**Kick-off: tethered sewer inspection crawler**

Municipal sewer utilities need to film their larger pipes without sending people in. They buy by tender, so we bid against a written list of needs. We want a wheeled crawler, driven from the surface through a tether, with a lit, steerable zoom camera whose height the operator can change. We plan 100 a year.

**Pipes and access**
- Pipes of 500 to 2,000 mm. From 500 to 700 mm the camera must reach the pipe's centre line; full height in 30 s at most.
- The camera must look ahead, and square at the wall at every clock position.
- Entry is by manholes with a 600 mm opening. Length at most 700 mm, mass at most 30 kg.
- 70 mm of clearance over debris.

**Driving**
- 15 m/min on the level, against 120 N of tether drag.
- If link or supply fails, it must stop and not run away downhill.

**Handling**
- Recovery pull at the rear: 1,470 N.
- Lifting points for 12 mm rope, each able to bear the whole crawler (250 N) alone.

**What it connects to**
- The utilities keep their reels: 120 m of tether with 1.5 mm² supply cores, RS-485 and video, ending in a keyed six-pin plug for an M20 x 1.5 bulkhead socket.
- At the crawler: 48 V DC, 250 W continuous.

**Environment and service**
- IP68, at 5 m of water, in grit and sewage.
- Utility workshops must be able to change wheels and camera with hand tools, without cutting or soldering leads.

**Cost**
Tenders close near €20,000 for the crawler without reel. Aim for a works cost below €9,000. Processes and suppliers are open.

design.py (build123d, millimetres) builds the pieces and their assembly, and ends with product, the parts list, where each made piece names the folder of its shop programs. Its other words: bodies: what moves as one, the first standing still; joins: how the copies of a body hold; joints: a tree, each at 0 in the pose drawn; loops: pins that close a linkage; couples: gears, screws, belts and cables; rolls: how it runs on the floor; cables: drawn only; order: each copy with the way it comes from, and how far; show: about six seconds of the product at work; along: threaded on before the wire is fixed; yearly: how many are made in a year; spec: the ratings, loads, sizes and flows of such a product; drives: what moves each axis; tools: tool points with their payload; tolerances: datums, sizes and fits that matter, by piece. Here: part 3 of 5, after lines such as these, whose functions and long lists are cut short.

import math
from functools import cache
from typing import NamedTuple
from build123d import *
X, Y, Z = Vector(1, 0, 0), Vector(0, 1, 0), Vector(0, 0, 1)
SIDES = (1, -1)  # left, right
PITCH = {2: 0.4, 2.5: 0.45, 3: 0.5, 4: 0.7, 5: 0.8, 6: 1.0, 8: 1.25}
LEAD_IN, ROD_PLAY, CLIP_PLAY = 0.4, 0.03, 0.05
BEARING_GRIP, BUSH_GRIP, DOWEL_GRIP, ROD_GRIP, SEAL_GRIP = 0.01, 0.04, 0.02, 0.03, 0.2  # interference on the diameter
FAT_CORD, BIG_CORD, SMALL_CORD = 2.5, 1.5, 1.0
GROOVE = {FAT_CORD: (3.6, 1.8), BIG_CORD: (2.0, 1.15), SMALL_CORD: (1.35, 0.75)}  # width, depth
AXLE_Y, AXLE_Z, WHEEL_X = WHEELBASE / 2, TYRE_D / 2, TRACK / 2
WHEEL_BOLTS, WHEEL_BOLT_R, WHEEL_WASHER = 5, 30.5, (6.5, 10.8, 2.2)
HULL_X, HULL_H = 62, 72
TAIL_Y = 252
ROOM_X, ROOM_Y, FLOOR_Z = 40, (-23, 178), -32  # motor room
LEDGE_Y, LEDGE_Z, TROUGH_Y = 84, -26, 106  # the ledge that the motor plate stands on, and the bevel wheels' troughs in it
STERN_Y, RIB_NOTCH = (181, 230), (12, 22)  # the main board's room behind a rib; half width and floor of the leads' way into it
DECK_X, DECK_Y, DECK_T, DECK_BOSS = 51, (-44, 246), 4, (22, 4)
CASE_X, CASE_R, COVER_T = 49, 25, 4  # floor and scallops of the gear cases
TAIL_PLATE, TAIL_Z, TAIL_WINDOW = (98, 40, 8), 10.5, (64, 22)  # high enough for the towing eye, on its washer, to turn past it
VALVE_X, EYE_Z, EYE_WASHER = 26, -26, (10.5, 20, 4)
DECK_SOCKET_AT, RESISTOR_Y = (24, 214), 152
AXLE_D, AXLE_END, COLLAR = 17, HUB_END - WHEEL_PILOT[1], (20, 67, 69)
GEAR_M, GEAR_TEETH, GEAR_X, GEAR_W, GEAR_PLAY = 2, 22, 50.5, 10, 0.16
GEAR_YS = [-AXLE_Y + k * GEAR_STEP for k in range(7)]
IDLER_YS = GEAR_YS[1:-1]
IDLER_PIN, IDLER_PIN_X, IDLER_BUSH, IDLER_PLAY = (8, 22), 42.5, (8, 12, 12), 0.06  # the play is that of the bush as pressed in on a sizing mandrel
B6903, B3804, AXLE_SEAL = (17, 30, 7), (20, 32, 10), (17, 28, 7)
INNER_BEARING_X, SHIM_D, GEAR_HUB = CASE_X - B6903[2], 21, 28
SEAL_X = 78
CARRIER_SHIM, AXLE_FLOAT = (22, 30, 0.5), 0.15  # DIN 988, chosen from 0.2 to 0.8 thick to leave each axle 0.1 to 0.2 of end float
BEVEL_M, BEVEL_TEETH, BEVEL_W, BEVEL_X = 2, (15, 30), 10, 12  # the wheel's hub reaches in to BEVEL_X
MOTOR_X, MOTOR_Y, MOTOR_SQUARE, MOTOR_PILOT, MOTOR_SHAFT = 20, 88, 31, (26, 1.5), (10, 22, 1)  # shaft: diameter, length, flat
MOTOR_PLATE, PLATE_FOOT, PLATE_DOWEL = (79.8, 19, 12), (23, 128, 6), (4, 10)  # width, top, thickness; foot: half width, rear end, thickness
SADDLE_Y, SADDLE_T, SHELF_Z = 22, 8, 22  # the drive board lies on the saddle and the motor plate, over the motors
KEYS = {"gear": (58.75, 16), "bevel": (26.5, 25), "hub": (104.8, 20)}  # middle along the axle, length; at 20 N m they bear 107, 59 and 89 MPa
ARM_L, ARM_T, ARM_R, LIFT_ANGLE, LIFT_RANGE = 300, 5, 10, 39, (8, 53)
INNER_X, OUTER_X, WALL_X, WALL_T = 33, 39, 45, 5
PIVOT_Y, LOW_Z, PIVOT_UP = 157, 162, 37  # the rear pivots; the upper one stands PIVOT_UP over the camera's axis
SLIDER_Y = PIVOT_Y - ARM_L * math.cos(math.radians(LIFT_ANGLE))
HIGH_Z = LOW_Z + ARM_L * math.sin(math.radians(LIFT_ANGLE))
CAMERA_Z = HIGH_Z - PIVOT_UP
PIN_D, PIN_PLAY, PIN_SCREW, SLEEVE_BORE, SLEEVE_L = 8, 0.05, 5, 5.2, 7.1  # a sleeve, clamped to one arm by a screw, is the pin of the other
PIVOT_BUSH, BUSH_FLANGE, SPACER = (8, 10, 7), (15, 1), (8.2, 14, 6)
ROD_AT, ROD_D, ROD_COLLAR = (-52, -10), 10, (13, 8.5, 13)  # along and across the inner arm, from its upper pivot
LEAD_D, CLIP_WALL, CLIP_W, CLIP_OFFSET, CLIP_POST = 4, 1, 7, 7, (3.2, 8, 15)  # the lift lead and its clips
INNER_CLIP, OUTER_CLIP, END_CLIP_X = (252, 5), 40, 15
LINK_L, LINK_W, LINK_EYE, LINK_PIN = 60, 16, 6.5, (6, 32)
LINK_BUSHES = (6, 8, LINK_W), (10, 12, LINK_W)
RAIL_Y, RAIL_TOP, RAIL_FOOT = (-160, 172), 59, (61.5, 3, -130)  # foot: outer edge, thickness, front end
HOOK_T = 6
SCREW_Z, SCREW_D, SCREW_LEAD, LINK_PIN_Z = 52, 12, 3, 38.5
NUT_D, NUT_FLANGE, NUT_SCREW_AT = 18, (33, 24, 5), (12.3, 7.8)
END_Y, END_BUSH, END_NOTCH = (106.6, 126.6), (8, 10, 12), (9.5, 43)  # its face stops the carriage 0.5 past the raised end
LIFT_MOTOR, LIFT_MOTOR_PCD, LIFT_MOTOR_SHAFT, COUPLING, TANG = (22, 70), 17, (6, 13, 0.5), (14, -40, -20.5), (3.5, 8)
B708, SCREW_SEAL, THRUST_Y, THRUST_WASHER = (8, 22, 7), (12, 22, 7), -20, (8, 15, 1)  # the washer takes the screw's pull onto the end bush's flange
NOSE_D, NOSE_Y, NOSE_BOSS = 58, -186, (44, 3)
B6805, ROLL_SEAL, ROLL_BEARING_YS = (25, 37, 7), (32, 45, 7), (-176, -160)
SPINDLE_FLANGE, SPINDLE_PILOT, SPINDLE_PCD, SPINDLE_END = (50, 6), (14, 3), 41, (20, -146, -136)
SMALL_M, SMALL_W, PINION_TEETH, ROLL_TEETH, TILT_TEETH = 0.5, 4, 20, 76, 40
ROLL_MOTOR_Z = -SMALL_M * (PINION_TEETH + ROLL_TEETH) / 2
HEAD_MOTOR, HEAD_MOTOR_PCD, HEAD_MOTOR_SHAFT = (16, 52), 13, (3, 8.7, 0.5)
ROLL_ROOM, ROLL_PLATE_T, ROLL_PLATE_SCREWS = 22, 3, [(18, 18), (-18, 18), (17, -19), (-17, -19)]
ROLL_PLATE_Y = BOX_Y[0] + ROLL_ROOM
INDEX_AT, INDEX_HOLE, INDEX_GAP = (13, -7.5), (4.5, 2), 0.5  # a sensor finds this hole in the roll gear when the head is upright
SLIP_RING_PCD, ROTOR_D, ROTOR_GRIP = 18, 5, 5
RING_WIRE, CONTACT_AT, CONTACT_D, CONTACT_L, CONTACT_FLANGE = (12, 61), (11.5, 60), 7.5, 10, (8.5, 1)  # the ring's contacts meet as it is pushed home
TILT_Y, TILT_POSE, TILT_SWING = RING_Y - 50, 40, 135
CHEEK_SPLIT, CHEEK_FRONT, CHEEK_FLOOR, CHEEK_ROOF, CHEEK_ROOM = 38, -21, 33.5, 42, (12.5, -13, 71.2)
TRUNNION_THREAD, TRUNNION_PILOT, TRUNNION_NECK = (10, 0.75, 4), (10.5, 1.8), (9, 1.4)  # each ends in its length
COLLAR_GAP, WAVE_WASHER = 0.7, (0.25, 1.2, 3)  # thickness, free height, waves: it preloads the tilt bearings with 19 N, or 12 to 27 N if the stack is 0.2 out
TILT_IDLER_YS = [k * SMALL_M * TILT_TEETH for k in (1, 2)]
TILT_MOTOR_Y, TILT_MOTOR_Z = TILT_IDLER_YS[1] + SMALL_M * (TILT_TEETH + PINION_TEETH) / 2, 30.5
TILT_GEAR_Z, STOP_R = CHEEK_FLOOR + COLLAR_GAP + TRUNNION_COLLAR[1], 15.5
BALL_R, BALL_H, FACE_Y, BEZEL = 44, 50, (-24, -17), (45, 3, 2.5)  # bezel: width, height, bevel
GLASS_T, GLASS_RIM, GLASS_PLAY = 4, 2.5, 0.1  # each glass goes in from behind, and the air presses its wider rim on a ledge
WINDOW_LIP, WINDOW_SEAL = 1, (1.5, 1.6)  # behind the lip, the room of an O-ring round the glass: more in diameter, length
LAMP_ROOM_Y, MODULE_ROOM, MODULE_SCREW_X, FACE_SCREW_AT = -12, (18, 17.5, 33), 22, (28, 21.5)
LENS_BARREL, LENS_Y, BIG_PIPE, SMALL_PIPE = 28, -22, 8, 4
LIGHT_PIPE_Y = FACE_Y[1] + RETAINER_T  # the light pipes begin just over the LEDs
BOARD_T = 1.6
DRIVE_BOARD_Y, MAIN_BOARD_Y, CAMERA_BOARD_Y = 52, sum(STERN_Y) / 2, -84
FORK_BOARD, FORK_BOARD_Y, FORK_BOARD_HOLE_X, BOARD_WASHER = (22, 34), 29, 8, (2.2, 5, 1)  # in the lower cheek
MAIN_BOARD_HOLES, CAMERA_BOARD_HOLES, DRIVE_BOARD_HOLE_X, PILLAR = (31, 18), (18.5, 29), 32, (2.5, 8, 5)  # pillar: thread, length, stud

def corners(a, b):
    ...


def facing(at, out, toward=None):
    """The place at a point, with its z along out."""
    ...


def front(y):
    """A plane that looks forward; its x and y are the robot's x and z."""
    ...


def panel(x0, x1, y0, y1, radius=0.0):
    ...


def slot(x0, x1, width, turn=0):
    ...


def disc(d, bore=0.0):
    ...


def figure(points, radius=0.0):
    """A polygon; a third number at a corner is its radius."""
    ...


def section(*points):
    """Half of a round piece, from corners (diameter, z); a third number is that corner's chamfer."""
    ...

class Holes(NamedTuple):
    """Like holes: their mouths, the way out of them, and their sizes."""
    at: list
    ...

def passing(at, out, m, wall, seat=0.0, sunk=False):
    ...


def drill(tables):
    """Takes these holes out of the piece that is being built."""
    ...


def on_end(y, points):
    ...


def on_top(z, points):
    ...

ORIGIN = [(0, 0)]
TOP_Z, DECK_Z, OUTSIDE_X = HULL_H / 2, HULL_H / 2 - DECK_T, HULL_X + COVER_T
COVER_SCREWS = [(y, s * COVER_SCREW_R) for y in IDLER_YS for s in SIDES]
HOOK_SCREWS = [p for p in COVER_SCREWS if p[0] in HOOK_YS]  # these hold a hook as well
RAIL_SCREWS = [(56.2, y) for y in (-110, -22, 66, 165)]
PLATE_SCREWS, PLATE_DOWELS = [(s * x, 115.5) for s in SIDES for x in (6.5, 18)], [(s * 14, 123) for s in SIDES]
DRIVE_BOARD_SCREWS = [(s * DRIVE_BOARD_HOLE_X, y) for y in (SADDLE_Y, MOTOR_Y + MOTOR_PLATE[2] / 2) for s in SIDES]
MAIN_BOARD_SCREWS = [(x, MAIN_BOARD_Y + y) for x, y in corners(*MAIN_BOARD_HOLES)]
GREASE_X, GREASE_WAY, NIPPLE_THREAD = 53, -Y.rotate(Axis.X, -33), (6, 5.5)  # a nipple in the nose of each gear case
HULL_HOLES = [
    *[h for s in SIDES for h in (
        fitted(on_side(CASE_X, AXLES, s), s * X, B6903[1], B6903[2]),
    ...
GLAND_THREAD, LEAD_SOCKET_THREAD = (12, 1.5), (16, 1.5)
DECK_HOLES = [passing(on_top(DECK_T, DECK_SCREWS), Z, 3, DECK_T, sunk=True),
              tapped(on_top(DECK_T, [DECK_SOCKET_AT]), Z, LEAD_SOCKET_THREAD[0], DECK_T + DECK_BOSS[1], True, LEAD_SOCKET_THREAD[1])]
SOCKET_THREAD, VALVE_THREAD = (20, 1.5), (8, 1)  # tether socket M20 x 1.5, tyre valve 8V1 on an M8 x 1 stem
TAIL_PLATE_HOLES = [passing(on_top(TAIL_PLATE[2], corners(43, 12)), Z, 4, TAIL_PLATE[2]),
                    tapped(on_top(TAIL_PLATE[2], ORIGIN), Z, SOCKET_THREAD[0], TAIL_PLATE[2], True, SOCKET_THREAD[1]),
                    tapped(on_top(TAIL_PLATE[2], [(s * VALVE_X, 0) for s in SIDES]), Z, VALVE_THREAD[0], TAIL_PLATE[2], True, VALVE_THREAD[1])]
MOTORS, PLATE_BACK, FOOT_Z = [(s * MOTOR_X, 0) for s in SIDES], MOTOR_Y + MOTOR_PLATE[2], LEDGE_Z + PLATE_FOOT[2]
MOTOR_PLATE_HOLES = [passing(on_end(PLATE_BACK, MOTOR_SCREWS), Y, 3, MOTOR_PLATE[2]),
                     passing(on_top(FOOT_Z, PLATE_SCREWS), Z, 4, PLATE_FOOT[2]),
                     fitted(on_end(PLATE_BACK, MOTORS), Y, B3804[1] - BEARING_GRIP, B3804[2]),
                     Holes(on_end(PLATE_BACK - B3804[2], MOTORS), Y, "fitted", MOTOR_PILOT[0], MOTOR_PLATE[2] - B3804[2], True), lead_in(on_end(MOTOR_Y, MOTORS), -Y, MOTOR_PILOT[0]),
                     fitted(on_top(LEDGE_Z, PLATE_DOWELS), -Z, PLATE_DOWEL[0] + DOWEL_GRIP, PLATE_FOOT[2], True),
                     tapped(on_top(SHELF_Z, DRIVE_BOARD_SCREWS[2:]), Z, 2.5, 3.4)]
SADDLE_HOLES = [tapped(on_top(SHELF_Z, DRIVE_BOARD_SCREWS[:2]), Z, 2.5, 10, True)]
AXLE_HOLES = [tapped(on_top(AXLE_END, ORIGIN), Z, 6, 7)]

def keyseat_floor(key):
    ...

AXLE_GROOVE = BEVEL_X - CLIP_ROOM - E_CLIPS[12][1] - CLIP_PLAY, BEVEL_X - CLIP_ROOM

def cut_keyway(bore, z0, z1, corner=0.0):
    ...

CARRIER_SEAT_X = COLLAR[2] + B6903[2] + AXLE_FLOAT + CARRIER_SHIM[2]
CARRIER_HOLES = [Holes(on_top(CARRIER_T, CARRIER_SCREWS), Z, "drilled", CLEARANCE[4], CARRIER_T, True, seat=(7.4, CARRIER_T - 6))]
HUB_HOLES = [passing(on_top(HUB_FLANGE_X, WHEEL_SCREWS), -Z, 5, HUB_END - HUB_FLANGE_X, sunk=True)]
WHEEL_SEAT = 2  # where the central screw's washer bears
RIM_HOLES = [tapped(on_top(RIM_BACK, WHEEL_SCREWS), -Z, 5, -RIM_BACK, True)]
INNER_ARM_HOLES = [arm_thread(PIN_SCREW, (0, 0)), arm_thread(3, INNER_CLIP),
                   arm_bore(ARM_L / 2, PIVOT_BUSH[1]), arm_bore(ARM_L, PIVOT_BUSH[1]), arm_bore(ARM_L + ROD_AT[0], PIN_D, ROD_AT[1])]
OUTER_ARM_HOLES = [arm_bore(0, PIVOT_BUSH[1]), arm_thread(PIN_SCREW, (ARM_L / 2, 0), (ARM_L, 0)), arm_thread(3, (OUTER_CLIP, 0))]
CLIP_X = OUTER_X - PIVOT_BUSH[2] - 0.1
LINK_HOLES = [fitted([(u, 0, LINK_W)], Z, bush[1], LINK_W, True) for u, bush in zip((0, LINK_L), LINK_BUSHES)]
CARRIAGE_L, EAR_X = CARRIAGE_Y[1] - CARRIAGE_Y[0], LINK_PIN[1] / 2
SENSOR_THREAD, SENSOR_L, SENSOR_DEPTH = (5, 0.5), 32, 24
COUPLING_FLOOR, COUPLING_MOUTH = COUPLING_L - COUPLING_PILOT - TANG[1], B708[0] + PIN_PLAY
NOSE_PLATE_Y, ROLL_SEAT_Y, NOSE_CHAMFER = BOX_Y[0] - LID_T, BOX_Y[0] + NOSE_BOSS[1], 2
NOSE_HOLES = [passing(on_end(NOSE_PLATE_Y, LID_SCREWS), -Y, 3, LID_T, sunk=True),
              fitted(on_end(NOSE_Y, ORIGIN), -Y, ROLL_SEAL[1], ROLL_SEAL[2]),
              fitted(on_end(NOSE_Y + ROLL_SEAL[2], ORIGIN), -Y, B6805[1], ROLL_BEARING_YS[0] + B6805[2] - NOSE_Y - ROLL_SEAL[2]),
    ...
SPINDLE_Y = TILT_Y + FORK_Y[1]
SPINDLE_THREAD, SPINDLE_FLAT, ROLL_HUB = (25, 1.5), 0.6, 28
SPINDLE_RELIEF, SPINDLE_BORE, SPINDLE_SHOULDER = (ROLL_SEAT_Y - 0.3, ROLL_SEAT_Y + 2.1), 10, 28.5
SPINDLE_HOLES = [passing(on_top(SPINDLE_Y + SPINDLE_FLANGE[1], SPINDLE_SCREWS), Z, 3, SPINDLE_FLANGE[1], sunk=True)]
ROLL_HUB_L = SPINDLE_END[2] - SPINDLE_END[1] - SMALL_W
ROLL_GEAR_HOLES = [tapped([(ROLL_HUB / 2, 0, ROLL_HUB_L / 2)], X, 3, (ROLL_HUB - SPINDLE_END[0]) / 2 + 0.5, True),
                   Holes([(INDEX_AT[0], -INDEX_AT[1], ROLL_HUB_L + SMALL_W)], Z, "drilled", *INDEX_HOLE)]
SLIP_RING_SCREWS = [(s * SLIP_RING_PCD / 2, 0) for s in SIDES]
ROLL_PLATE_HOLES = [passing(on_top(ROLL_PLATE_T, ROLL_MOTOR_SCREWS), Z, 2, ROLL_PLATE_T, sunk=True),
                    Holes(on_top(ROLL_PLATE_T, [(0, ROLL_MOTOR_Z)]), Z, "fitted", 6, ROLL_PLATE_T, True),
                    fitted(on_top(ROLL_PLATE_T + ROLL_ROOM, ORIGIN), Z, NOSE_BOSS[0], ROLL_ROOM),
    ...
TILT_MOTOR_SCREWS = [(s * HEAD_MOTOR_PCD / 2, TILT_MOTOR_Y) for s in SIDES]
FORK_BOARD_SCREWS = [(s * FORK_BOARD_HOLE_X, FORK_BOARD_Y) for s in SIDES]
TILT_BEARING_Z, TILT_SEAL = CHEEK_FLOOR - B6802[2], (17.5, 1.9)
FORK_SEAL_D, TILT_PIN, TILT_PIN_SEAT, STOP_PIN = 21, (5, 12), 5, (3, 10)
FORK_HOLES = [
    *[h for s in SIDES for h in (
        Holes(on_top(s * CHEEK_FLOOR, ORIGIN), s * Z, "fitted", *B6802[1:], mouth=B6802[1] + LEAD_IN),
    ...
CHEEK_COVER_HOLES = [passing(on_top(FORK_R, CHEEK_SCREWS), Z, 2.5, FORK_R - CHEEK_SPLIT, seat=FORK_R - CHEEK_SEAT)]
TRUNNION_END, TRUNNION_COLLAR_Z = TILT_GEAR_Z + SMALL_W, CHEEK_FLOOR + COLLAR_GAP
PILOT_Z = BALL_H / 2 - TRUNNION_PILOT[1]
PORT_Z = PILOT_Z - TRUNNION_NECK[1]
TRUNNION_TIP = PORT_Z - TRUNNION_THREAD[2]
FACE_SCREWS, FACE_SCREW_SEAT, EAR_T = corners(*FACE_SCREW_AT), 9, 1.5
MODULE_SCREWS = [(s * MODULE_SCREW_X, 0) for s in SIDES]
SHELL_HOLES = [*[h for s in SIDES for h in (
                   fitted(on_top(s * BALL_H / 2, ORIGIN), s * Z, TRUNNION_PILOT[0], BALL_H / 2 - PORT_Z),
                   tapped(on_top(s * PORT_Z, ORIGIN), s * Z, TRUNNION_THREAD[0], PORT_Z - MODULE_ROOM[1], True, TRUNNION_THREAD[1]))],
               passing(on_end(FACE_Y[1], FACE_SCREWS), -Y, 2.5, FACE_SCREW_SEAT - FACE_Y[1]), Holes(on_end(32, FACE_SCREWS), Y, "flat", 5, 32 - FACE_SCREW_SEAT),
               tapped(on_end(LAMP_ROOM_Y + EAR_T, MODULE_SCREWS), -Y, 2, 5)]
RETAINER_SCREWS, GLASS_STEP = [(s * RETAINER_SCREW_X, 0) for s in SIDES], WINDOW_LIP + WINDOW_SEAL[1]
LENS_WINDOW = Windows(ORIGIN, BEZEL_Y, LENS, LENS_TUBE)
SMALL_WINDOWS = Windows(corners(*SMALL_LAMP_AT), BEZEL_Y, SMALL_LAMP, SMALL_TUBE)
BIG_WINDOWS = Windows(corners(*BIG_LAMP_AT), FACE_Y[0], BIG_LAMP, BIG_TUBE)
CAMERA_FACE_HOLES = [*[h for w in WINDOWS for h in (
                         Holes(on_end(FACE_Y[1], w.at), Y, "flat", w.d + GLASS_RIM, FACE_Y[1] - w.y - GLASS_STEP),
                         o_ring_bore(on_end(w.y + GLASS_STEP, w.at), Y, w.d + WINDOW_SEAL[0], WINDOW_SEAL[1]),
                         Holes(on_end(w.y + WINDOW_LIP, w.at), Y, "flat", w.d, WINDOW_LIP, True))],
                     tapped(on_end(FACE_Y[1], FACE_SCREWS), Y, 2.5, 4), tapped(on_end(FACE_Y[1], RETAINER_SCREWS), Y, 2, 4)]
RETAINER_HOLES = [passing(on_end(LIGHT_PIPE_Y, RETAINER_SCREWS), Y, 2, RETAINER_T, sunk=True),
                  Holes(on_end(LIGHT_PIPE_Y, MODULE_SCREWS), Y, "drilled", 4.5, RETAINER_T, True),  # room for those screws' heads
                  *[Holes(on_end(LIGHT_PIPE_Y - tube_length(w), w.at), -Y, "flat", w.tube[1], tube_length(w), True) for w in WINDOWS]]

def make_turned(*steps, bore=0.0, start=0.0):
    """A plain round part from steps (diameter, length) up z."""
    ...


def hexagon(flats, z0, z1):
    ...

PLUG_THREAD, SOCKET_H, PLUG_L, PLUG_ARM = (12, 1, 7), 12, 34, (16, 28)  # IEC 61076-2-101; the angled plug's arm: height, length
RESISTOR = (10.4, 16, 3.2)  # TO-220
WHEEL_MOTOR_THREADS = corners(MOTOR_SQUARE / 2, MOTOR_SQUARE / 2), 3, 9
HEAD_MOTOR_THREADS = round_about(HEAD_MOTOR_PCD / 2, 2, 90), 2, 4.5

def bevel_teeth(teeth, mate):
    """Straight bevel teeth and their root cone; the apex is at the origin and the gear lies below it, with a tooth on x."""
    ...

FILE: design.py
@cache
def make_bevel_wheel():
    teeth, cone = bevel_teeth(*BEVEL_TEETH[::-1])
    web, back = MOTOR_X - BEVEL_X, MOTOR_X - ROOM_X
    with BuildPart() as wheel:
        revolve(section((AXLE_D, web), (GEAR_HUB, web, 0.5), (GEAR_HUB, cone[1][1]), *cone[1:], (SHIM_D + 4, cone[3][1]), (SHIM_D + 4, back), (AXLE_D, back)), Axis.Z)
        add(teeth)
        cut_keyway(AXLE_D, back, web)
    return wheel.part


@cache
def make_bevel_pinion():
    teeth, cone = bevel_teeth(*BEVEL_TEETH)
    (d, _, flat), hub, shoulder = MOTOR_SHAFT, B3804[0] + BEARING_GRIP, PLATE_BACK - AXLE_Y
    with BuildPart() as pinion:
        revolve(section((0, cone[1][1]), *cone[1:3], (cone[3][0] + 1, shoulder), (hub, shoulder), (hub, shoulder - B3804[2], LEAD_IN), (0, shoulder - B3804[2])), Axis.Z)
        add(teeth)
        extrude(disc(d) - panel(-d, d, d / 2 - flat, d), amount=shoulder - B3804[2], mode=Mode.SUBTRACT)
    return pinion.part


WASHER_Y = END_Y[0] - BUSH_FLANGE[1] - THRUST_WASHER[2] - 0.1


@cache
def make_lead_screw():
    """Its z is the robot's y. Behind the thrust bearing, a cone leads the seal onto its track."""
    start, shoulder, journal = COUPLING[1] + COUPLING_FLOOR + 0.5, THRUST_Y + B708[2], END_BUSH[0] - ROD_PLAY
    end = END_Y[0] + END_BUSH[2]
    with BuildPart() as screw:
        revolve(section((0, start), (B708[0], start, LEAD_IN), (B708[0], shoulder), (10, shoulder), (SCREW_D, shoulder + 3.5), (SCREW_D, WASHER_Y),
                        (journal, WASHER_Y), (journal, end, LEAD_IN), (0, end)), Axis.Z)
        with Locations([(0, s * (TANG[0] / 2 + 2), start) for s in SIDES]):
            Box(SCREW_D, 4, 2 * TANG[1], mode=Mode.SUBTRACT)
    return screw.part


@cache
def make_lead_nut():
    wide, high, thick = NUT_FLANGE
    with BuildPart() as nut:
        extrude(panel(-wide / 2, wide / 2, -high / 2, high / 2, 3), amount=thick)
        extrude(disc(NUT_D - 0.04), amount=-CARRIAGE_L)
        drill([Holes(on_top(thick, ORIGIN), Z, "flat", SCREW_D + 0.1, CARRIAGE_L + thick), passing(on_top(thick, corners(*NUT_SCREW_AT)), Z, 3, thick, sunk=True)])
    return nut.part


def make_limit_sensor():
    return make_turned((SENSOR_THREAD[0], SENSOR_L), start=-SENSOR_L)


@cache
def make_lock_nut():
    with BuildPart() as nut:
        revolve(section((SPINDLE_THREAD[0], 0), (28.5, 0), (38, 2), (38, 7), (SPINDLE_THREAD[0], 7)), Axis.Z)
        with PolarLocations(19, 4):
            Box(4, 5, 20, mode=Mode.SUBTRACT)
    return nut.part


@cache
def make_pillar():
    with BuildPart() as pillar:
        m, length, stud = PILLAR
        hexagon(5, 0, length)
        extrude(disc(m), amount=-stud)
        drill([Holes(on_top(length, ORIGIN), Z, "flat", m, stud)])
    return pillar.part


@cache
def make_slip_ring():
    with BuildPart() as case:
        add(make_turned((24, 2), (12.5, 18)))
        drill([Holes(on_top(0, ORIGIN), -Z, "flat", 5.1, 10), passing(on_top(2, SLIP_RING_SCREWS), Z, 2, 2)])
    return case.part


@cache
def make_zoom_module():
    with BuildPart() as module:
        extrude(front(MODULE_ROOM[2] - 2) * panel(-16, 16, -14, 14, 3), amount=MODULE_ROOM[2] - 2 - LAMP_ROOM_Y)
        extrude(front(LAMP_ROOM_Y) * slot(-26.5, 26.5, 8), amount=-EAR_T)
        extrude(front(LAMP_ROOM_Y) * disc(LENS_BARREL), amount=LAMP_ROOM_Y - LENS_Y)
        revolve(figure([(0, LENS_Y), (12.5, LENS_Y), (10, LENS_Y + 2), (7.5, LENS_Y + 2), (6, LENS_Y + 4), (0, LENS_Y + 2.5)]), Axis.Y, mode=Mode.SUBTRACT)
        drill([passing(on_end(LAMP_ROOM_Y, MODULE_SCREWS), -Y, 2, EAR_T)])
    return module.part


def make_glass(sizes):
    return make_turned((sizes[0] - GLASS_PLAY, sizes[2]), start=-sizes[2])


@cache
def make_stepped_glass(opening):
    d, rim = opening - GLASS_PLAY, opening + GLASS_RIM - GLASS_PLAY
    with BuildPart() as glass:
        revolve(section((0, -GLASS_T), (rim, -GLASS_T), (rim, -GLASS_STEP), (d, -GLASS_STEP), (d, 0, 0.3), (0, 0)), Axis.Z)
    return glass.part


def make_light_pipe(d, w):
    """From behind its glass to just over its LED."""
    return make_turned((d, LIGHT_PIPE_Y - w.y - GLASS_T), start=w.y - LIGHT_PIPE_Y)


# ================================================================ Where each copy stands

AT, BODIES, PIECES = {}, {"hull": []}, {}
ALLOY, STAINLESS, SHAFT_STEEL, GEAR_STEEL, BRASS = "aluminium 6061-T6", "stainless steel 304", "stainless steel 420", "case-hardening steel 16MnCr5", "brass C360"
GREY, DARK, SATIN = "#a2a4a4 anodised aluminium", "#3c3e42 anodised aluminium", "stainless steel"


def made(name, material=ALLOY, finish=GREY, **more):
    PIECES[name] = {"folder": name.lower().replace(" ", "_"), "material": material, "finish": finish, **more}
    return name


def bought(name, sold_as, **more):
    PIECES[name] = {"bought": sold_as, **more}
    return name


def screw(name, sold_as):
    return bought(name, sold_as, material=STAINLESS, finish=SATIN)


def rubber(name, sold_as):
    return bought(name, sold_as, material="rubber NBR", finish="black rubber")


def bush(name, sizes, flanged=False):
    return bought(name, f"polymer {'flanged ' * flanged}plain bearing {sizes[0]} x {sizes[1]} x {sizes[2]}", material="acetal (POM)", finish="dark grey plastic")


def thread(male, d, pitch, start, end):
    return {"male": male, "d": d, "pitch": pitch, "from": list(start), "to": list(end)}


def threads_of(*tables):
    """The tapped holes among these, as a piece's threads."""
    return [thread(False, h.d, h.pitch, p, Vector(p) - h.out * h.depth) for table in tables for h in table if h.kind == "tapped" for p in h.at]


def stand(name, body, *places):
    """Enters copies of a piece on a body, and gives their names."""
    first = len(AT.setdefault(name, []))
    AT[name] += places
    names = [f"{name}-{first + k + 1}" for k in range(len(places))]
    BODIES.setdefault(body, []).extend(names)
    return names


def bearing(name, size, shaft, housing, *places):
    sold_as, more = (f"BEARING {size}", {}) if isinstance(size, int) else (size, {"material": "bearing steel 100Cr6", "finish": "steel"})
    rings = [stand(bought(f"{name} {ring} ring", sold_as, **more), body, *places) for ring, body in (("inner", shaft), ("outer", housing))]
    return rings[0] + rings[1]


def seats(frame, h, proud=0.0):
    """The places of the screws or glasses in these holes."""
    return [frame * facing(Vector(p) + h.out * (proud - (h.seat[1] if h.seat else 0)), h.out) for p in h.at]


def in_groove(cord):
    """From a sealing face to the middle of its O-ring."""
    return Pos(0, 0, cord / 2 - GROOVE[cord][1])


def put(copies, way=None, travel=30):
    copies = [copies] if isinstance(copies, str) else copies
    return {"put": copies} if way is None else {"put": copies, "from": list(way), "travel": travel}


def aside(name, steps, way, travel):
    """A group that is built aside and then put in."""
    return [{"group": name, "steps": steps}, put(f"@{name}", way, travel)]


HULL, TOP = Pos(0, 0, AXLE_Z), Pos(0, 0, CAMERA_Z)
FORK = TOP * Pos(0, TILT_Y, 0)
HEAD = FORK * Rot(0, 0, TILT_POSE)
LOOK = -Y.rotate(Axis.Z, TILT_POSE)
FLIP = Rot(180, 0, 0)
NAMED = {1: "left", -1: "right"}
JOINS, JOINTS, COUPLES = [], [], []


def across(side, x, y, z=AXLE_Z):
    return facing((side * x, y, z), side * X, Y)


def along(y, x=0, z=0, toward=X):
    return TOP * facing((x, y, z), Y, toward)


def join(how, these, those):
    JOINS.extend([a, b, how] for a, b in zip(these, those * len(these) if len(those) == 1 else those))


def locked(these, those):
    """Threads that go in with thread-locker, which also seals them. Other screws get a drop too, but aren't listed"""
    join("glue", these, those)
    return these


def hinge(name, on, moves, at, axis, **more):
    JOINTS.append({"name": name, "type": "hinge", "on": on, "moves": moves, "at": list(at), "axis": list(axis), **more})


def couple(follows, drive, ratio, between, **more):
    COUPLES.append({"follows": follows, "drive": drive, "ratio": ratio, "between": between, **more})


# ---- Hull and main board
hull = stand(made("Hull", threads=threads_of(HULL_HOLES)), "hull", HULL)
ledge, board_screw = HULL * Pos(0, 0, LEDGE_Z), screw("Board screw", "ISO4762 M2.5x5")
dowels = stand(bought("Plate dowel", "ISO2338 4x10"), "hull", *[ledge * Pos(*p, -PLATE_DOWEL[1] / 2) for p in PLATE_DOWELS])
join("press", dowels, hull)
m, length, stud = PILLAR
pillar = bought("Pillar", "hexagon spacer M2.5 x 8, female and 5 mm male", material=BRASS, finish="nickel",
                threads=[thread(True, m, PITCH[m], (0, 0, 0), (0, 0, -stud)), thread(False, m, PITCH[m], (0, 0, length), (0, 0, length - stud))])
ORDER = [put(hull), put(dowels, Z, 80),
         put(stand(bought("Brake resistor", "power resistor 47 ohm 30 W, TO-220, insulated case", material="bakelite", finish="black plastic", grams=2), "hull", ledge * Pos(0, RESISTOR_Y)), Z, 80),
         put(stand(screw("Tray screw", "ISO4762 M3x8"), "hull", ledge * Pos(0, RESISTOR_Y, RESISTOR[2])), Z, 80),
         put(stand(pillar, "hull", *[ledge * Pos(*p) for p in MAIN_BOARD_SCREWS]), Z, 80),
         put(stand(made("Main board", "FR4", "green"), "hull", ledge * Pos(0, MAIN_BOARD_Y, length)), Z, 80),
         put(stand(board_screw, "hull", *[ledge * Pos(*p, length + BOARD_T) for p in MAIN_BOARD_SCREWS]), Z, 80)]

# ---- Wheel motors and drive board: plugged and tested on the bench, then set on the dowels as one
WHEEL_MOTOR = "brushless geared motor 38 mm, square flange, 48 V 80 W 6700 rpm, planetary 135:1, Hall sensors and encoder"
motor_threads = lambda points, m, depth: [thread(False, m, PITCH[m], (*p, 0), (*p, -depth)) for p in points]
motor_plate = stand(made("Motor plate", threads=threads_of(MOTOR_PLATE_HOLES)), "hull", HULL)
steps, pinions = [put(motor_plate)], {}
for s in SIDES:
    body, face = f"{NAMED[s]} motor shaft", facing((s * MOTOR_X, MOTOR_Y, AXLE_Z), Y, -s * X)
    case = stand(bought("Wheel motor", WHEEL_MOTOR, finish="black paint", material="stainless steel 304", grams=715, threads=motor_threads(*WHEEL_MOTOR_THREADS)), "hull", face)
    shaft = stand(bought("Wheel motor shaft", WHEEL_MOTOR, finish="steel", material="steel C45"), body, face * Rot(0, 0, 90))
    pinions[s] = stand(bought("Bevel pinion", "bevel gear m2 z15, hardened, bored and its hub ground to order", finish="blackened steel", material=GEAR_STEEL), body, face * Pos(0, 0, AXLE_Y - MOTOR_Y))
    rings = bearing("Pinion bearing", "double-row angular contact ball bearing 3804, 20 x 32 x 10", body, "hull", face * Pos(0, 0, MOTOR_PLATE[2] - B3804[2]))
    join("press", rings, pinions[s] + motor_plate)
    steps += [put(rings, Y, 45), put(pinions[s], Y, 45), put(case + shaft, -Y, 30)]
    hinge(body, "hull", body, face.position, Y)
on_shelf = [HULL * Pos(*p, SHELF_Z + BOARD_T) for p in DRIVE_BOARD_SCREWS]
steps += [put(stand(screw("Motor screw", "ISO4762 M3x20"), "hull", *seats(HULL, MOTOR_PLATE_HOLES[0])), Y, 50),
          put(stand(made("Saddle", "acetal (POM)", "dark grey plastic", threads=threads_of(SADDLE_HOLES)), "hull", HULL), -Y, 55),
          put(stand(made("Drive board", "FR4", "green"), "hull", HULL * Pos(0, DRIVE_BOARD_Y, SHELF_Z)), Z, 15),
          put(stand(screw("Saddle screw", "ISO4762 M2.5x8"), "hull", *on_shelf[:2]) + stand(board_screw, "hull", *on_shelf[2:]), Z, 15)]
ORDER += [*aside("wheel motors", steps, Z, 80), put(stand(screw("Motor plate screw", "ISO4762 M4x12"), "hull", *seats(HULL, MOTOR_PLATE_HOLES[1])), Z, 80)]

# ---- Gear cases and axles, side by side
wheels, hooks = [], []
for s in SIDES:
    side, out = NAMED[s], s * X
    pins = stand(bought("Idler pin", "ISO2338 8x22"), "hull", *[across(s, IDLER_PIN_X, y) for y in IDLER_YS])
    join("press", pins, hull)  # H7/m6, and shut in by the cover
    ORDER.append(put(pins, out))
    train, carriers = {}, []
    for end, y in (("front", -AXLE_Y), ("rear", AXLE_Y)):
        body, axis = f"{side} {end} wheel", across(s, 0, y)

        def key(which, more="", material="steel C45", finish="steel"):
            middle, length = KEYS[which]
            name = bought(f"{which.title()} key", f"parallel key DIN 6885 A 5 x 5 x {length}{more}", material=material, finish=finish)
            return put(stand(name, body, axis * facing((keyseat_floor(which), 0, middle), X, Z)), Y, 10)

        def shim(name, x, thick):
            return put(stand(bought(name, f"shim ring {AXLE_D} x {SHIM_D} x {thick:g}", material="steel C45", finish="steel"), body, axis * Pos(0, 0, x)), -out, 45)

        # bearings, shim, gear and collar float between the hull's shoulder and the carrier's shim; the bevel wheel's thrust holds it outward, clear of its clip
        shaft = stand(made(f"{end.title()} axle", SHAFT_STEEL, SATIN, threads=threads_of(AXLE_HOLES)), body, axis)
        gear = stand(made("Axle gear", GEAR_STEEL, "blackened steel"), body, axis * Pos(0, 0, GEAR_X))
        steps = [put(shaft), key("gear"), put(gear, -out, 65), shim("Gear shim", CASE_X, GEAR_X - CASE_X),
                 put(bearing("Inner bearing", 6903, body, "hull", axis * Pos(0, 0, INNER_BEARING_X)), -out, 45)]
        train[y] = (body, gear[0])
        if end == "rear":
            steps += [shim("Bevel shim", ROOM_X, INNER_BEARING_X - ROOM_X), key("bevel")]
            bevel = stand(bought("Bevel wheel", "bevel gear m2 z30, hardened, hub 28 long, bored and keywayed to order", finish="blackened steel", material=GEAR_STEEL), body, axis * Pos(0, 0, MOTOR_X) * FLIP)
            ORDER.append({"put": bevel, "path": [[0, 12, 0], [0, 0, 80]]})
            couple(f"{side} motor shaft", body, s * BEVEL_TEETH[1] / BEVEL_TEETH[0], pinions[s] + bevel)
        ORDER += aside(f"{side} {end} axle", steps, out, 65)
        if end == "rear":
            ORDER.append(put(stand(bought("Axle clip", "DIN6799 12"), body, axis * Pos(0, 0, AXLE_GROOVE[0] + CLIP_PLAY) * Rot(0, 0, -s * 90)), Z, 60))
        hinge(body, "hull", body, (s * WHEEL_X, y, AXLE_Z), X)

        flange = axis * Pos(0, 0, OUTSIDE_X) * Rot(0, 0, 180 * (y < 0))
        carrier = stand(made("Seal carrier", STAINLESS, SATIN), "hull", flange)
        seals = stand(rubber("Axle seal", "rotary shaft seal 17 x 28 x 7 NBR, for 3 bar"), "hull",  # back to back: one lip keeps the hull's air in, the other the water out
                      *[axis * Pos(0, 0, SEAL_X + AXLE_SEAL[2]) * turn for turn in (FLIP, Pos())])
        join("press", seals, carrier)
        float_shim = stand(bought("Carrier shim", "shim ring DIN 988 22 x 30, 0.2 to 0.8 thick as measured", material="steel C45", finish="steel"), "hull", axis * Pos(0, 0, CARRIER_SEAT_X - CARRIER_SHIM[2]))
        carriers += aside(f"{side} {end} carrier", [put(carrier), put(float_shim, -out, 20), put(bearing("Outer bearing", 6903, body, "hull", axis * Pos(0, 0, COLLAR[2])), -out, 20),
                                                    put(seals[0], out, 20), put(seals[1], out, 20),
                                                    put(stand(rubber("Carrier O-ring", "ORING 45.5x1.5"), "hull", flange * FLIP * in_groove(BIG_CORD)), -out, 10)], out, 70)
        carriers.append(put(stand(screw("Carrier screw", "ISO4762 M4x16"), "hull", *seats(flange, CARRIER_HOLES[0])), out))

        middle = axis * Pos(0, 0, WHEEL_X)
        wheels.append(key("hub", ", A4", "stainless steel 316", SATIN))
        wheels += aside(body, [put(stand(made("Hub"), body, axis)),
                               put(stand(bought("Tyre", "flat-free tyre 230 x 70 for a 4 in rim, block tread", material="rubber NR", finish="black rubber", grams=1200), body, middle), out, 60),
                               put(stand(made("Rim", finish="#d4d5d6 anodised aluminium", threads=threads_of(RIM_HOLES)), body, middle), out, 60),
                               put(stand(screw("Rim screw", "ISO10642 M5x20"), body, *seats(axis, HUB_HOLES[0])), -out, 50)], out, 60)
        wheels += [put(stand(screw("Wheel washer", "wedge-locking washer pair M6, 6.5 x 10.8 x 2.2"), body, middle * Pos(0, 0, WHEEL_SEAT)), out, 45),
                   put(stand(screw("Wheel screw", "ISO4762 M6x20"), body, middle * Pos(0, 0, WHEEL_SEAT + WHEEL_WASHER[2])), out, 60)]

    for k, y in enumerate(IDLER_YS, 1):
        body = f"{side} idler {k}"
        sleeve = stand(bought("Idler bush", "sintered bronze bush 8 x 12 x 12, bore sized to 8.06 as it is pressed in", material="sintered bronze", finish="bronze"), body, across(s, CASE_X + 0.5, y))
        gear = stand(made("Idler gear", GEAR_STEEL, "blackened steel"), body, across(s, GEAR_X, y) * Rot(0, 0, k % 2 * 180 / GEAR_TEETH))
        join("press", sleeve, gear)
        ORDER += aside(body, [put(gear), put(sleeve, out, 15)], out, 25)
        hinge(body, "hull", body, (s * GEAR_X, y, AXLE_Z), X)
        train[y] = (body, gear[0])
    for ahead, behind in zip(GEAR_YS[-2::-1], GEAR_YS[::-1]):
        couple(train[ahead][0], train[behind][0], -1, [train[ahead][1], train[behind][1]])

    face = across(s, HULL_X, 0)
    ORDER += aside(f"{side} cover", [put(stand(made("Gear cover"), "hull", face)),
                                     put(stand(rubber("Gear cover O-ring", "O-ring 222 x 1.5 NBR"), "hull", face * FLIP * in_groove(BIG_CORD)), -out, 10)], out, 70)
    plain = [p for p in COVER_SCREWS if p not in HOOK_SCREWS]
    ORDER += [put(stand(screw("Cover screw", "ISO7380 M4x10"), "hull", *[across(s, OUTSIDE_X, y, AXLE_Z + z) for y, z in plain]), out), *carriers]
    hooks += [put(stand(made("Hook", STAINLESS, SATIN), "hull", across(1, s * (OUTSIDE_X + HOOK_T / 2) - HOOK_T / 2, 0)), out),
              put(stand(screw("Hook screw", "ISO7380 M4x16"), "hull", *[across(s, OUTSIDE_X + HOOK_T, y, AXLE_Z + z) for y, z in HOOK_SCREWS]), out)]

nipple = bought("Grease nipple", "grease nipple DIN 71412 A M6, A2", material=STAINLESS, finish=SATIN, threads=[thread(True, NIPPLE_THREAD[0], PITCH[6], (0, 0, 0), (0, 0, -NIPPLE_THREAD[1]))])
ORDER.append(put(locked(stand(nipple, "hull", *seats(HULL, HULL_HOLES[-1])), hull), GREASE_WAY, 15))

# ---- Tail and deck
tail = HULL * facing((0, TAIL_Y, TAIL_Z), Y, X)
outside = tail * Pos(0, 0, TAIL_PLATE[2])
tail_plate = stand(made("Tail plate", threads=threads_of(TAIL_PLATE_HOLES)), "hull", tail)
VALVES = [bought(name, sold_as, material=BRASS, finish="brass", threads=[thread(True, *VALVE_THREAD, (0, 0, 0), (0, 0, -8))])  # hull and camera unit are each filled to 0.8 bar
          for name, sold_as in (("Fill valve", "tyre valve 8V1 with cap, M8 x 1"), ("Relief valve", "pressure relief valve M8 x 1, opens at 1.5 bar"))]
valves = [stand(name, "hull", outside * Pos(s * VALVE_X, 0))[0] for name, s in zip(VALVES, SIDES)]
ORDER += aside("tail", [
    put(tail_plate), put(locked(valves, tail_plate), Y),
    put(stand(bought("Tether socket", "keyed six-pin bulkhead socket M20 with O-ring, IP68, 10 A", material="stainless steel 316", finish=SATIN, grams=70,
                     threads=[thread(True, *SOCKET_THREAD, (0, 0, 0), (0, 0, -10))]), "hull", outside), Y),
    put(stand(rubber("Tail O-ring", "O-ring 55 x 1.5 NBR"), "hull", tail * FLIP * in_groove(BIG_CORD)), -Y, 15)], Y, 30)
desiccant = stand(bought("Desiccant", "paper sachet of silica gel 5 g, self-adhesive", material="card", finish="white plastic", grams=6), "hull", HULL * facing((-22, STERN_Y[0], 11.5), Y, Z))
join("glue", desiccant, hull)
deck = HULL * Pos(0, 0, DECK_Z)
deck_socket = deck * Pos(*DECK_SOCKET_AT, DECK_T)
lead_socket = bought("Lead socket", "keyed six-pin M12 bulkhead socket on M16 x 1.5, with O-ring and potted leads, IP68, rated 60 V 2 A", material="stainless steel 316", finish=SATIN, grams=18,
                     threads=[thread(True, *LEAD_SOCKET_THREAD, (0, 0, 0), (0, 0, -8)), thread(False, *PLUG_THREAD[:2], (0, 0, SOCKET_H), (0, 0, SOCKET_H - PLUG_THREAD[2] - 1))])
ORDER += [put(stand(screw("Tail screw", "ISO4762 M4x16"), "hull", *seats(tail, TAIL_PLATE_HOLES[0])), Y),
          put(stand(bought("Eye washer", "washer 10.5 x 20 x 4, A4, faced by up to 0.75 to leave the eye's ring flat", material="stainless steel 316", finish=SATIN),
                    "hull", HULL * facing((0, TAIL_Y, EYE_Z), Y, X)), Y),
          put(stand(bought("Towing eye", "eye bolt DIN 580 M10, A4", material="stainless steel 316", finish=SATIN, threads=[thread(True, 10, 1.5, (0, 0, 0), (0, 0, -17))]),
                    "hull", HULL * facing((0, TAIL_Y + EYE_WASHER[2], EYE_Z), Y, X)), Y),
          put(desiccant, Z, 50), put(stand(rubber("Deck O-ring", "O-ring 210 x 1.5 NBR"), "hull", deck * in_groove(BIG_CORD)), Z, 15),
          *aside("deck", [put(stand(made("Deck", threads=threads_of(DECK_HOLES)), "hull", deck)), put(stand(lead_socket, "hull", deck_socket), Z)], Z, 30),
          put(stand(screw("Deck screw", "ISO10642 M3x10"), "hull", *seats(deck, DECK_HOLES[0])), Z)]
for s in SIDES:
    ORDER += [put(stand(made(f"{NAMED[s].title()} rail", STAINLESS, SATIN), "hull", HULL), Z),
              put(stand(screw("Rail screw", "ISO10642 M4x10"), "hull", *[HULL * Pos(s * x, y, TOP_Z + RAIL_FOOT[1]) for x, y in RAIL_SCREWS]), Z, 40)]


# ---- Scissor arms
def rod_and_nut(angle):
    """Where the cross rod and the carriage's pin are at an angle of the arms, from the upper pivot."""
    rod = Vector(0, *ROD_AT).rotate(Axis.X, angle)
    high = LINK_PIN_Z - PIVOT_UP
    return rod, Vector(0, rod.Y - math.sqrt(LINK_L ** 2 - (high - rod.Z) ** 2), high)


LOW, HIGH = Vector(0, PIVOT_Y, LOW_Z), Vector(0, PIVOT_Y, HIGH_Z)
LOW_SLIDER, HIGH_SLIDER = Vector(0, SLIDER_Y, LOW_Z), Vector(0, SLIDER_Y, HIGH_Z)
CROSSING = (LOW + HIGH_SLIDER) / 2
ROD, NUT = [HIGH + p for p in rod_and_nut(LIFT_ANGLE)]
NUT_RANGE = [round(PIVOT_Y + rod_and_nut(a)[1].Y - NUT.Y, 2) for a in LIFT_RANGE]
on_pivot = lambda s, x, p, way=1: facing(p + s * x * X, way * s * X, Y)
ON_OUTER, ON_INNER = Pos(LOW) * Rot(-LIFT_ANGLE, 0, 0), Pos(HIGH) * Rot(LIFT_ANGLE, 0, 0)  # y runs backward along each arm
pivot_bush, spacer = bush("Pivot bush", PIVOT_BUSH, True), made("Spacer", "acetal (POM)", "dark grey plastic")

pivot_screw = bought("Pivot screw", "flanged button head screw ISO 7380-2 M5x12, A2", material=STAINLESS, finish=SATIN,  # its flange is wider than the arm's bore, and keeps the crossing together
                     threads=[thread(True, PIN_SCREW, PITCH[PIN_SCREW], (0, 0, 0), (0, 0, -12))])
clip_screw = screw("Clip screw", "ISO7380 M3x6")


def pivot(body, foot, bolt, arm):
    """A sleeve that stands on foot, and the screw that clamps it to an arm."""
    way = Plane(foot).z_dir
    return [put(stand(made("Pivot sleeve", STAINLESS, SATIN), body, foot), way, 15), put(locked(stand(bolt, body, foot * Pos(0, 0, SLEEVE_L)), arm), way, 25)]


def clips(body, bolt, *places):
    way = Plane(places[0]).z_dir
    return [put(stand(bought("Cable clip", "nylon P-clip for 4 mm cable, M3", material="PA6", finish="grey plastic"), body, *places), way, 10),
            put(stand(bolt, body, *[p * Pos(0, 0, 2 * CLIP_WALL) for p in places]), way, 25)]


rod = stand(made("Cross rod", SHAFT_STEEL, SATIN), "inner arms", facing(ROD, X, Y))
link_place = facing(NUT - X * LINK_W / 2, X, ROD - NUT)
link = stand(made("Push link", finish=DARK), "link", link_place)
link_bushes = [stand(bush(name, sizes), "link", link_place * Pos(u, 0))[0] for name, sizes, u in zip(("Eye bush", "Rod bush"), LINK_BUSHES, (0, LINK_L))]
join("press", link_bushes, link)
scissor = [put(rod), *aside("link", [put(link), put(link_bushes, X, 20)], -X, 60)]
post = ON_OUTER * facing((OUTER_X, -OUTER_CLIP, 0), -X, Y)
lead_clips = [*clips("inner arms", clip_screw, ON_INNER * facing((INNER_X, INNER_CLIP[0] - ARM_L, INNER_CLIP[1]), -X, -Y)),
              put(stand(screw("Clip post", "round spacer 3.2 x 8 x 15"), "left outer arm", post), -X, 15),
              *clips("left outer arm", screw("Post screw", "ISO7380 M3x22"), post * Pos(0, 0, CLIP_POST[2]))]
low_pivots, high_pivots = [], []
for s in SIDES:
    out, outer_body = s * X, f"{NAMED[s]} outer arm"
    inner = stand(made("Inner arm", STAINLESS, SATIN, threads=threads_of(INNER_ARM_HOLES)), "inner arms", facing(LOW_SLIDER + X * (s * (INNER_X + ARM_T / 2) - ARM_T / 2), X, HIGH - LOW_SLIDER))
    outer = stand(made("Outer arm", STAINLESS, SATIN, threads=threads_of(OUTER_ARM_HOLES)), outer_body, facing(LOW + X * (s * (OUTER_X + ARM_T / 2) - ARM_T / 2), X, HIGH_SLIDER - LOW))
    inner_bushes = stand(pivot_bush, "inner arms", *[on_pivot(s, OUTER_X, p, -1) for p in (CROSSING, HIGH)])
    outer_bush = stand(pivot_bush, outer_body, on_pivot(s, WALL_X, LOW, -1))
    join("press", inner_bushes + rod, inner)
    join("press", outer_bush, outer)
    scissor += aside(f"{NAMED[s]} arms", [put(inner), put(inner_bushes, out, 15), put(outer, out, 15), put(outer_bush, out, 15),
                                          *pivot(outer_body, on_pivot(s, OUTER_X, CROSSING, -1), pivot_screw, outer), *(lead_clips if s > 0 else [])], out, 20)
    hinge(f"{NAMED[s]} pivot", "hull", outer_body, LOW + out * OUTER_X, X)
    flange_x = WALL_X + WALL_T + BUSH_FLANGE[1]
    low_pivots += [put(stand(made("Slider foot", STAINLESS, SATIN), "inner arms", on_pivot(s, INNER_X + ARM_T, LOW_SLIDER)), -Y, 120),
                   put(stand(pivot_bush, "inner arms", on_pivot(s, flange_x, LOW_SLIDER, -1)), out, 12),
                   *pivot("inner arms", on_pivot(s, OUTER_X + ARM_T, LOW_SLIDER), screw("Slider screw", "ISO7380 M5x18"), inner), put(stand(spacer, "hull", on_pivot(s, CLIP_X + 0.2, LOW)), Z, 20)]
    high_pivots += [put(stand(pivot_bush, outer_body, on_pivot(s, flange_x, HIGH_SLIDER, -1)), out, 12), *pivot(outer_body, on_pivot(s, OUTER_X + ARM_T, HIGH_SLIDER), pivot_screw, outer),
                    put(stand(spacer, "top", on_pivot(s, OUTER_X + 0.1, HIGH)), Y, 40)]
for steps, body, p in ((low_pivots, "hull", LOW), (high_pivots, "top", HIGH)):
    steps += [put(stand(made("Pivot shaft", SHAFT_STEEL, SATIN), body, facing(p, X, Y)), X, 105),
              put(stand(bought("Pivot clip", "DIN6799 6", material="stainless spring steel 301", finish=SATIN, flexible=True), body, *[facing(p + s * CLIP_X * X, -s * X, Y) for s in SIDES]), -Y, 15)]
ORDER += aside("scissor", scissor, Z, 40) + low_pivots

# ---- Camera
face = stand(made("Camera face", finish="#cfd0cc anodised aluminium", threads=threads_of(CAMERA_FACE_HOLES)), "camera", HEAD)
glasses, panes, lamps = [], {}, []
for name, w, ring_bore, finish in (("Lens", LENS_WINDOW, 34, "clear"), ("Small lamp", SMALL_WINDOWS, 5.3, "#b8b8a4 plastic"), ("Lamp", BIG_WINDOWS, 10.5, "#303030 plastic")):
    places = [HEAD * facing(p, -Y) for p in on_end(w.y, w.at)]
    seals = stand(rubber(f"{name} O-ring", f"O-ring {ring_bore} x 1 NBR"), "camera", *[p * Pos(0, 0, -WINDOW_LIP - SMALL_CORD / 2) for p in places])  # the air presses it against the lip
    panes[w.d] = stand(bought(f"{name} window", f"stepped sight glass {w.d:g} / {w.d + GLASS_RIM:g} x {GLASS_T}, toughened", material="glass", finish=finish), "camera", *places)
    for pane, seal in zip(panes[w.d], seals):  # each O-ring is greased and stretched onto its glass, and goes in with it
        glasses += aside(f"{pane.lower()} with its O-ring", [put(pane), put(seal, LOOK, 10)], -LOOK, 15)
for name, w, d in (("Small light pipe", SMALL_WINDOWS, SMALL_PIPE), ("Light pipe", BIG_WINDOWS, BIG_PIPE)):
    pipes = stand(bought(name, f"acrylic light pipe {d} x {LIGHT_PIPE_Y - w.y - GLASS_T}, polished", material="acrylic", finish="clear"), "camera", *[HEAD * facing(p, -Y) for p in on_end(w.y, w.at)])
    join("glue", pipes, panes[w.d])  # optical cement on their ends only
    lamps += pipes
glazing = [put(face), *glasses, put(lamps, -LOOK, 15),
           put(stand(made("Window retainer", finish="#1c1c1e anodised aluminium"), "camera", HEAD), -LOOK, 15),
           put(stand(screw("Retainer screw", "ISO10642 M2x6"), "camera", *seats(HEAD, RETAINER_HOLES[0])), -LOOK, 15)]
lamp_floor = HEAD * front(LAMP_ROOM_Y).location
shell = stand(made("Camera shell", threads=threads_of(SHELL_HOLES)), "camera", HEAD)
module = stand(bought("Zoom module", "10x zoom block camera 1080p, autofocus, 12 V 3 W", material="ABS", finish="black plastic", grams=70), "camera", HEAD)
sachet = stand(bought("Head desiccant", "paper sachet of silica gel 1 g, self-adhesive", material="card", finish="white plastic", grams=1.2), "camera", HEAD * facing((0, 19, MODULE_ROOM[1]), -Z, Y))
join("glue", sachet, shell)
camera = [put(shell), put(sachet, LOOK, 60), put(module, LOOK, 60),
          put(stand(made("Head lamp board", "FR4", "white"), "camera", lamp_floor), LOOK, 20),  # its plug and the module's two are tucked into the lower port until the camera is in the fork
          put(stand(screw("Module screw", "ISO4762 M2x8"), "camera", *[lamp_floor * Pos(*p, BOARD_T) for p in MODULE_SCREWS]), LOOK, 20),
          put(stand(rubber("Face O-ring", "O-ring 63 x 1 NBR"), "camera", HEAD * front(FACE_Y[1]).location * in_groove(SMALL_CORD)), LOOK, 15),
          *aside("face", glazing, LOOK, 20),
          put(stand(screw("Face screw", "ISO4762 M2.5x30"), "camera", *[HEAD * facing(p, Y) for p in on_end(FACE_SCREW_SEAT, FACE_SCREWS)]), -LOOK, 60)]

# ---- Fork and tilt drive
HEAD_GEARMOTOR = "DC geared motor 16 mm, 12 V 2 W, planetary 500:1, slip clutch and encoder"
head_motor = bought("Head motor", HEAD_GEARMOTOR, material="stainless steel 304", finish="steel", grams=48, threads=motor_threads(*HEAD_MOTOR_THREADS))
head_shaft, pinion = bought("Head motor shaft", HEAD_GEARMOTOR, material="steel C45", finish="steel"), made("Pinion", BRASS, "brass")
fork = stand(made("Fork", threads=threads_of(FORK_HOLES)), "fork", FORK)
steps, covers = [put(fork), *aside("camera", camera, -Y, 100)], {}
CHEEKS = {s: FORK * Rot(0, 90 - s * 90, 0) for s in SIDES}
under_collar = {  # the upper bearing places the camera; the lower one's inner ring slides on its journal
    1: stand(screw("Tilt shim", "shim ring 15 x 18 x 0.7"), "camera", CHEEKS[1] * Pos(0, 0, CHEEK_FLOOR)),
    -1: stand(bought("Wave washer", "wave washer 15 x 18 x 0.25, three waves, 1.2 high when free", material="stainless spring steel 301", finish=SATIN, flexible=True),
              "camera", CHEEKS[-1] * Pos(0, 0, CHEEK_FLOOR + COLLAR_GAP / 2))}
for s, cheek in CHEEKS.items():
    rings = bearing("Tilt bearing", 6802, "camera", "fork", cheek * Pos(0, 0, TILT_BEARING_Z))
    trunnion = stand(made("Trunnion", STAINLESS, SATIN, threads=[thread(True, *TRUNNION_THREAD[:2], (0, 0, PORT_Z), (0, 0, TRUNNION_TIP))]), "camera", cheek)
    port_seal = stand(rubber("Port O-ring", "ORING 9x1"), "camera", cheek * Pos(0, 0, (PORT_Z + PILOT_Z) / 2))  # rolled over a thimble into the trunnion's neck, so that it follows the thread in
    locked(trunnion, shell)
    steps += [put(stand(rubber("Trunnion O-ring", "ORING 15x1.5"), "fork", cheek * Pos(0, 0, TILT_BEARING_Z - 0.3 - TILT_SEAL[1] / 2)), s * Z, 20), put(rings, s * Z, 20),
              *aside(f"{'upper' if s > 0 else 'lower'} trunnion", [put(trunnion), put(under_collar[s], -s * Z, 20), put(port_seal, -s * Z, 10)], s * Z, 30)]  # the camera's plugs go through the lower one first, one by one
    covers[s] = [put(stand(rubber("Cheek O-ring", "O-ring 65 x 1 NBR"), "fork", cheek * Pos(0, 0, CHEEK_SPLIT) * in_groove(SMALL_CORD)), s * Z, 10),
                 put(stand(made("Cheek cover"), "fork", cheek), s * Z, 15), put(stand(screw("Cheek screw", "ISO4762 M2.5x8"), "fork", *seats(cheek, CHEEK_COVER_HOLES[0])), s * Z, 20)]
upright = lambda y, z, turn=0: FORK * Pos(0, y, z) * Rot(0, 0, turn)
stop_pin = stand(screw("Tilt stop", "ISO2338 3x10"), "fork", upright(STOP_R, -CHEEK_FLOOR))
idler_pins = stand(bought("Tilt idler pin", "ISO2338 5x12"), "fork", *[upright(y, CHEEK_FLOOR - TILT_PIN_SEAT) for y in TILT_IDLER_YS])
join("press", idler_pins, fork)
join("glue", stop_pin, fork)  # which seals its hole
tilt_motor = stand(head_motor, "fork", upright(TILT_MOTOR_Y, TILT_MOTOR_Z, 90)) + stand(head_shaft, "tilt pinion", upright(TILT_MOTOR_Y, TILT_MOTOR_Z, 180 / PINION_TEETH))
tilt_train = [("tilt", stand(made("Tilt gear", BRASS, "brass"), "camera", upright(0, TILT_GEAR_Z))[0], TILT_TEETH)]
idlers = []
for k, y in enumerate(TILT_IDLER_YS, 1):
    body, place = f"tilt idler {k}", upright(y, TILT_GEAR_Z, k % 2 * 180 / TILT_TEETH)
    gear, rings = stand(made("Tilt idler", BRASS, "brass"), body, place), bearing("Idler bearing", 695, "fork", body, place)
    join("press", rings, [idler_pins[k - 1], *gear])
    tilt_train.append((body, gear[0], TILT_TEETH))
    idlers += aside(body, [put(gear), put(rings, Z, 10)], Z, 15)
tilt_train.append(("tilt pinion", stand(pinion, "tilt pinion", upright(TILT_MOTOR_Y, TILT_GEAR_Z, 180 / PINION_TEETH))[0], PINION_TEETH))
join("glue", [tilt_train[0][1], tilt_train[-1][1]], ["Trunnion-1", tilt_motor[1]])  # retaining compound takes up the play of square and flat
spindle = along(0)
sleeve = stand(bought("Cable sleeve", "slit silicone cable sleeve 5 x 6.4 x 6", material="silicone", finish="black rubber"), "camera", upright(0, -TRUNNION_END, TILT_POSE - 90))  # the leads lie loose in it, and air passes
join("press", sleeve, ["Trunnion-2"])
on_washers = CHEEKS[-1] * Pos(0, 0, CHEEK_FLOOR + BOARD_WASHER[2])
steps += [put(sleeve, -Z, 25), put(stop_pin, -Z, 20), put(tilt_motor, -Z, 90), put(stand(screw("Head motor screw", "ISO10642 M2x6"), "fork", *[upright(y, CHEEK_FLOOR) * Pos(x, 0) for x, y in TILT_MOTOR_SCREWS]), Z, 20),
          put(idler_pins, Z, 20), put(tilt_train[0][1], Z, 15), *idlers, put(tilt_train[-1][1], Z, 15), *covers[1],
          put(stand(bought("Board washer", "nylon spacer 2.2 x 5 x 1", material="PA6", finish="white plastic"), "fork", *[CHEEKS[-1] * Pos(*p, CHEEK_FLOOR) for p in FORK_BOARD_SCREWS]), -Z, 15),
          put(stand(made("Fork board", "FR4", "green"), "fork", on_washers * Pos(0, FORK_BOARD_Y)), -Z, 15),
          put(stand(screw("Fork board screw", "ISO4762 M2x6"), "fork", *[on_washers * Pos(*p, BOARD_T) for p in FORK_BOARD_SCREWS]), -Z, 15),  # then camera and tilt motor are plugged in
          put(stand(rubber("Spindle O-ring", "ORING 20x1"), "fork", along(SPINDLE_Y) * in_groove(SMALL_CORD)), Y, 10),
          put(stand(made("Spindle", SHAFT_STEEL, SATIN, threads=[thread(True, *SPINDLE_THREAD, (0, 0, SPINDLE_RELIEF[1]), (0, 0, SPINDLE_END[1]))]), "fork", spindle), Y, 15),
          put(stand(screw("Spindle screw", "ISO10642 M3x12"), "fork", *seats(spindle, SPINDLE_HOLES[0])), Y, 70)]

# ---- Nose and roll drive
nose = stand(made("Nose", threads=threads_of(NOSE_HOLES)), "top", TOP)
roll_seal = stand(rubber("Roll seal", "twin-lip rotary shaft seal 32 x 45 x 7 NBR, double-acting"), "top", along(NOSE_Y))
join("press", roll_seal, nose)
CONTACTS = "round two-pole spring connector 7.4 mm, concentric, 3 A, with potted leads"
nose_contact = stand(bought("Nose contact", f"pad half of a {CONTACTS}", material=BRASS, finish="brass", grams=2), "top", along(NOSE_PLATE_Y, *CONTACT_AT))
join("glue", nose_contact, nose)  # potted in: a flooded ring leaves the housing dry
roll_gear_at = along(SPINDLE_END[1])
roll_gear = stand(made("Roll gear", BRASS, "brass", threads=threads_of(ROLL_GEAR_HOLES)), "fork", roll_gear_at)
back = ROLL_PLATE_Y + ROLL_PLATE_T
plate = TOP * front(back).location
roll_motor_at = plate * Pos(0, ROLL_MOTOR_Z) * Rot(0, 0, 90)
roll_motor = stand(head_motor, "top", roll_motor_at) + stand(head_shaft, "roll pinion", roll_motor_at * Rot(0, 0, 180 / PINION_TEETH))
roll_pinion = stand(pinion, "roll pinion", roll_motor_at * Pos(0, 0, HEAD_MOTOR_SHAFT[1] - SMALL_W) * Rot(0, 0, 180 / PINION_TEETH))
join("glue", roll_pinion, roll_motor[1:])
SLIP_RING = "capsule slip ring 12.5 mm, 12 ways of 2 A"
slip_ring = (stand(bought("Slip ring", SLIP_RING, material="ABS", finish="black plastic", grams=12), "top", along(back))
             + stand(bought("Slip ring rotor", SLIP_RING, material="ABS", finish="black plastic", grams=2), "fork", along(SPINDLE_END[2] - ROTOR_GRIP)))
rotor_sleeve = stand(bought("Rotor sleeve", "soft silicone sleeve 5 x 12 x 5, slit 3 wide", material="silicone", finish="black rubber"), "fork", along(SPINDLE_END[2] - ROTOR_GRIP))
join("press", [slip_ring[1], "Spindle-1"], rotor_sleeve)  # it turns the rotor, takes up any runout, and lets the plate be drawn off
INDEX_SENSOR = "inductive sensor M5 x 0.5, flush, range 1.5 mm on steel and 0.8 on brass, NPN, 12 V"  # one that reaches further on brass doesn't let go over the hole
SENSOR = dict(material="stainless steel 304", finish=SATIN, grams=4, threads=[thread(True, *SENSOR_THREAD, (0, 0, 0), (0, 0, -SENSOR_L))])
roll_plate = stand(made("Roll plate", threads=threads_of(ROLL_PLATE_HOLES)), "top", plate)
index_sensor = locked(stand(bought("Index sensor", INDEX_SENSOR, **SENSOR), "top", along(SPINDLE_END[2] + INDEX_GAP, *INDEX_AT) * FLIP), roll_plate)
steps += [*aside("nose", [put(nose), put(nose_contact, -Y, 15), put(bearing("Roll bearing", 6805, "fork", "top", along(ROLL_BEARING_YS[0])), -Y, 25), put(roll_seal, -Y, 15),
                          put(stand(made("Bearing spacer", STAINLESS, SATIN), "fork", along(ROLL_BEARING_YS[0] + B6805[2])), Y, 25),
                          put(bearing("Roll bearing", 6805, "fork", "top", along(ROLL_BEARING_YS[1])), Y, 15)], Y, 60),
          put(stand(bought("Lock nut", "bearing lock nut KM5 M25 x 1.5", material="steel C45", finish="steel", threads=[thread(False, *SPINDLE_THREAD, (0, 0, 0), (0, 0, 7))]), "fork", along(ROLL_SEAT_Y)), Y, 25),
          put(roll_gear, Y, 20), put(stand(screw("Gear set screw", "ISO4026 M3x4"), "fork", roll_gear_at * facing((SPINDLE_END[0] / 2 - SPINDLE_FLAT + 4, 0, ROLL_HUB_L / 2), X)), X, 30),
          put(rotor_sleeve, Y, 10),  # slipped over the rotor's leads once their two plugs have gone down the spindle and out of the open cheek
          *aside("roll plate", [put(roll_plate), put(roll_motor, Y, 15), put(stand(screw("Roll motor screw", "ISO10642 M2x6"), "top", *seats(plate, ROLL_PLATE_HOLES[0])), -Y, 30),
                                put(roll_pinion, -Y, 30), put(slip_ring, Y, 20), put(stand(screw("Small screw", "ISO4762 M2x5"), "top", *[along(back + 2, *p) for p in SLIP_RING_SCREWS]), Y, 30),
                                put(index_sensor, Y, 20)], Y, 30),
          put(stand(screw("Roll plate screw", "ISO4762 M3x30"), "top", *[along(back, *p) for p in ROLL_PLATE_SCREWS]), Y, 40),
          *covers[-1]]  # closed last, when the slip ring is plugged to the fork board and the head has been tried
head = steps
locked(["Lock nut-1", "Gear set screw-1"], ["Spindle-1", *roll_gear])

# ---- Lift drive
LIFT_GEARMOTOR = "DC geared motor 22 mm, 12 V 15 W 10600 rpm, high-torque planetary 200:1, encoder"
LEAD_SCREW = "lead screw Tr12x3, stainless 420, ends machined, seal track hardened to 50 HRC and ground, with dry-running polymer flange nut"  # no grease to wash out or to hold grit
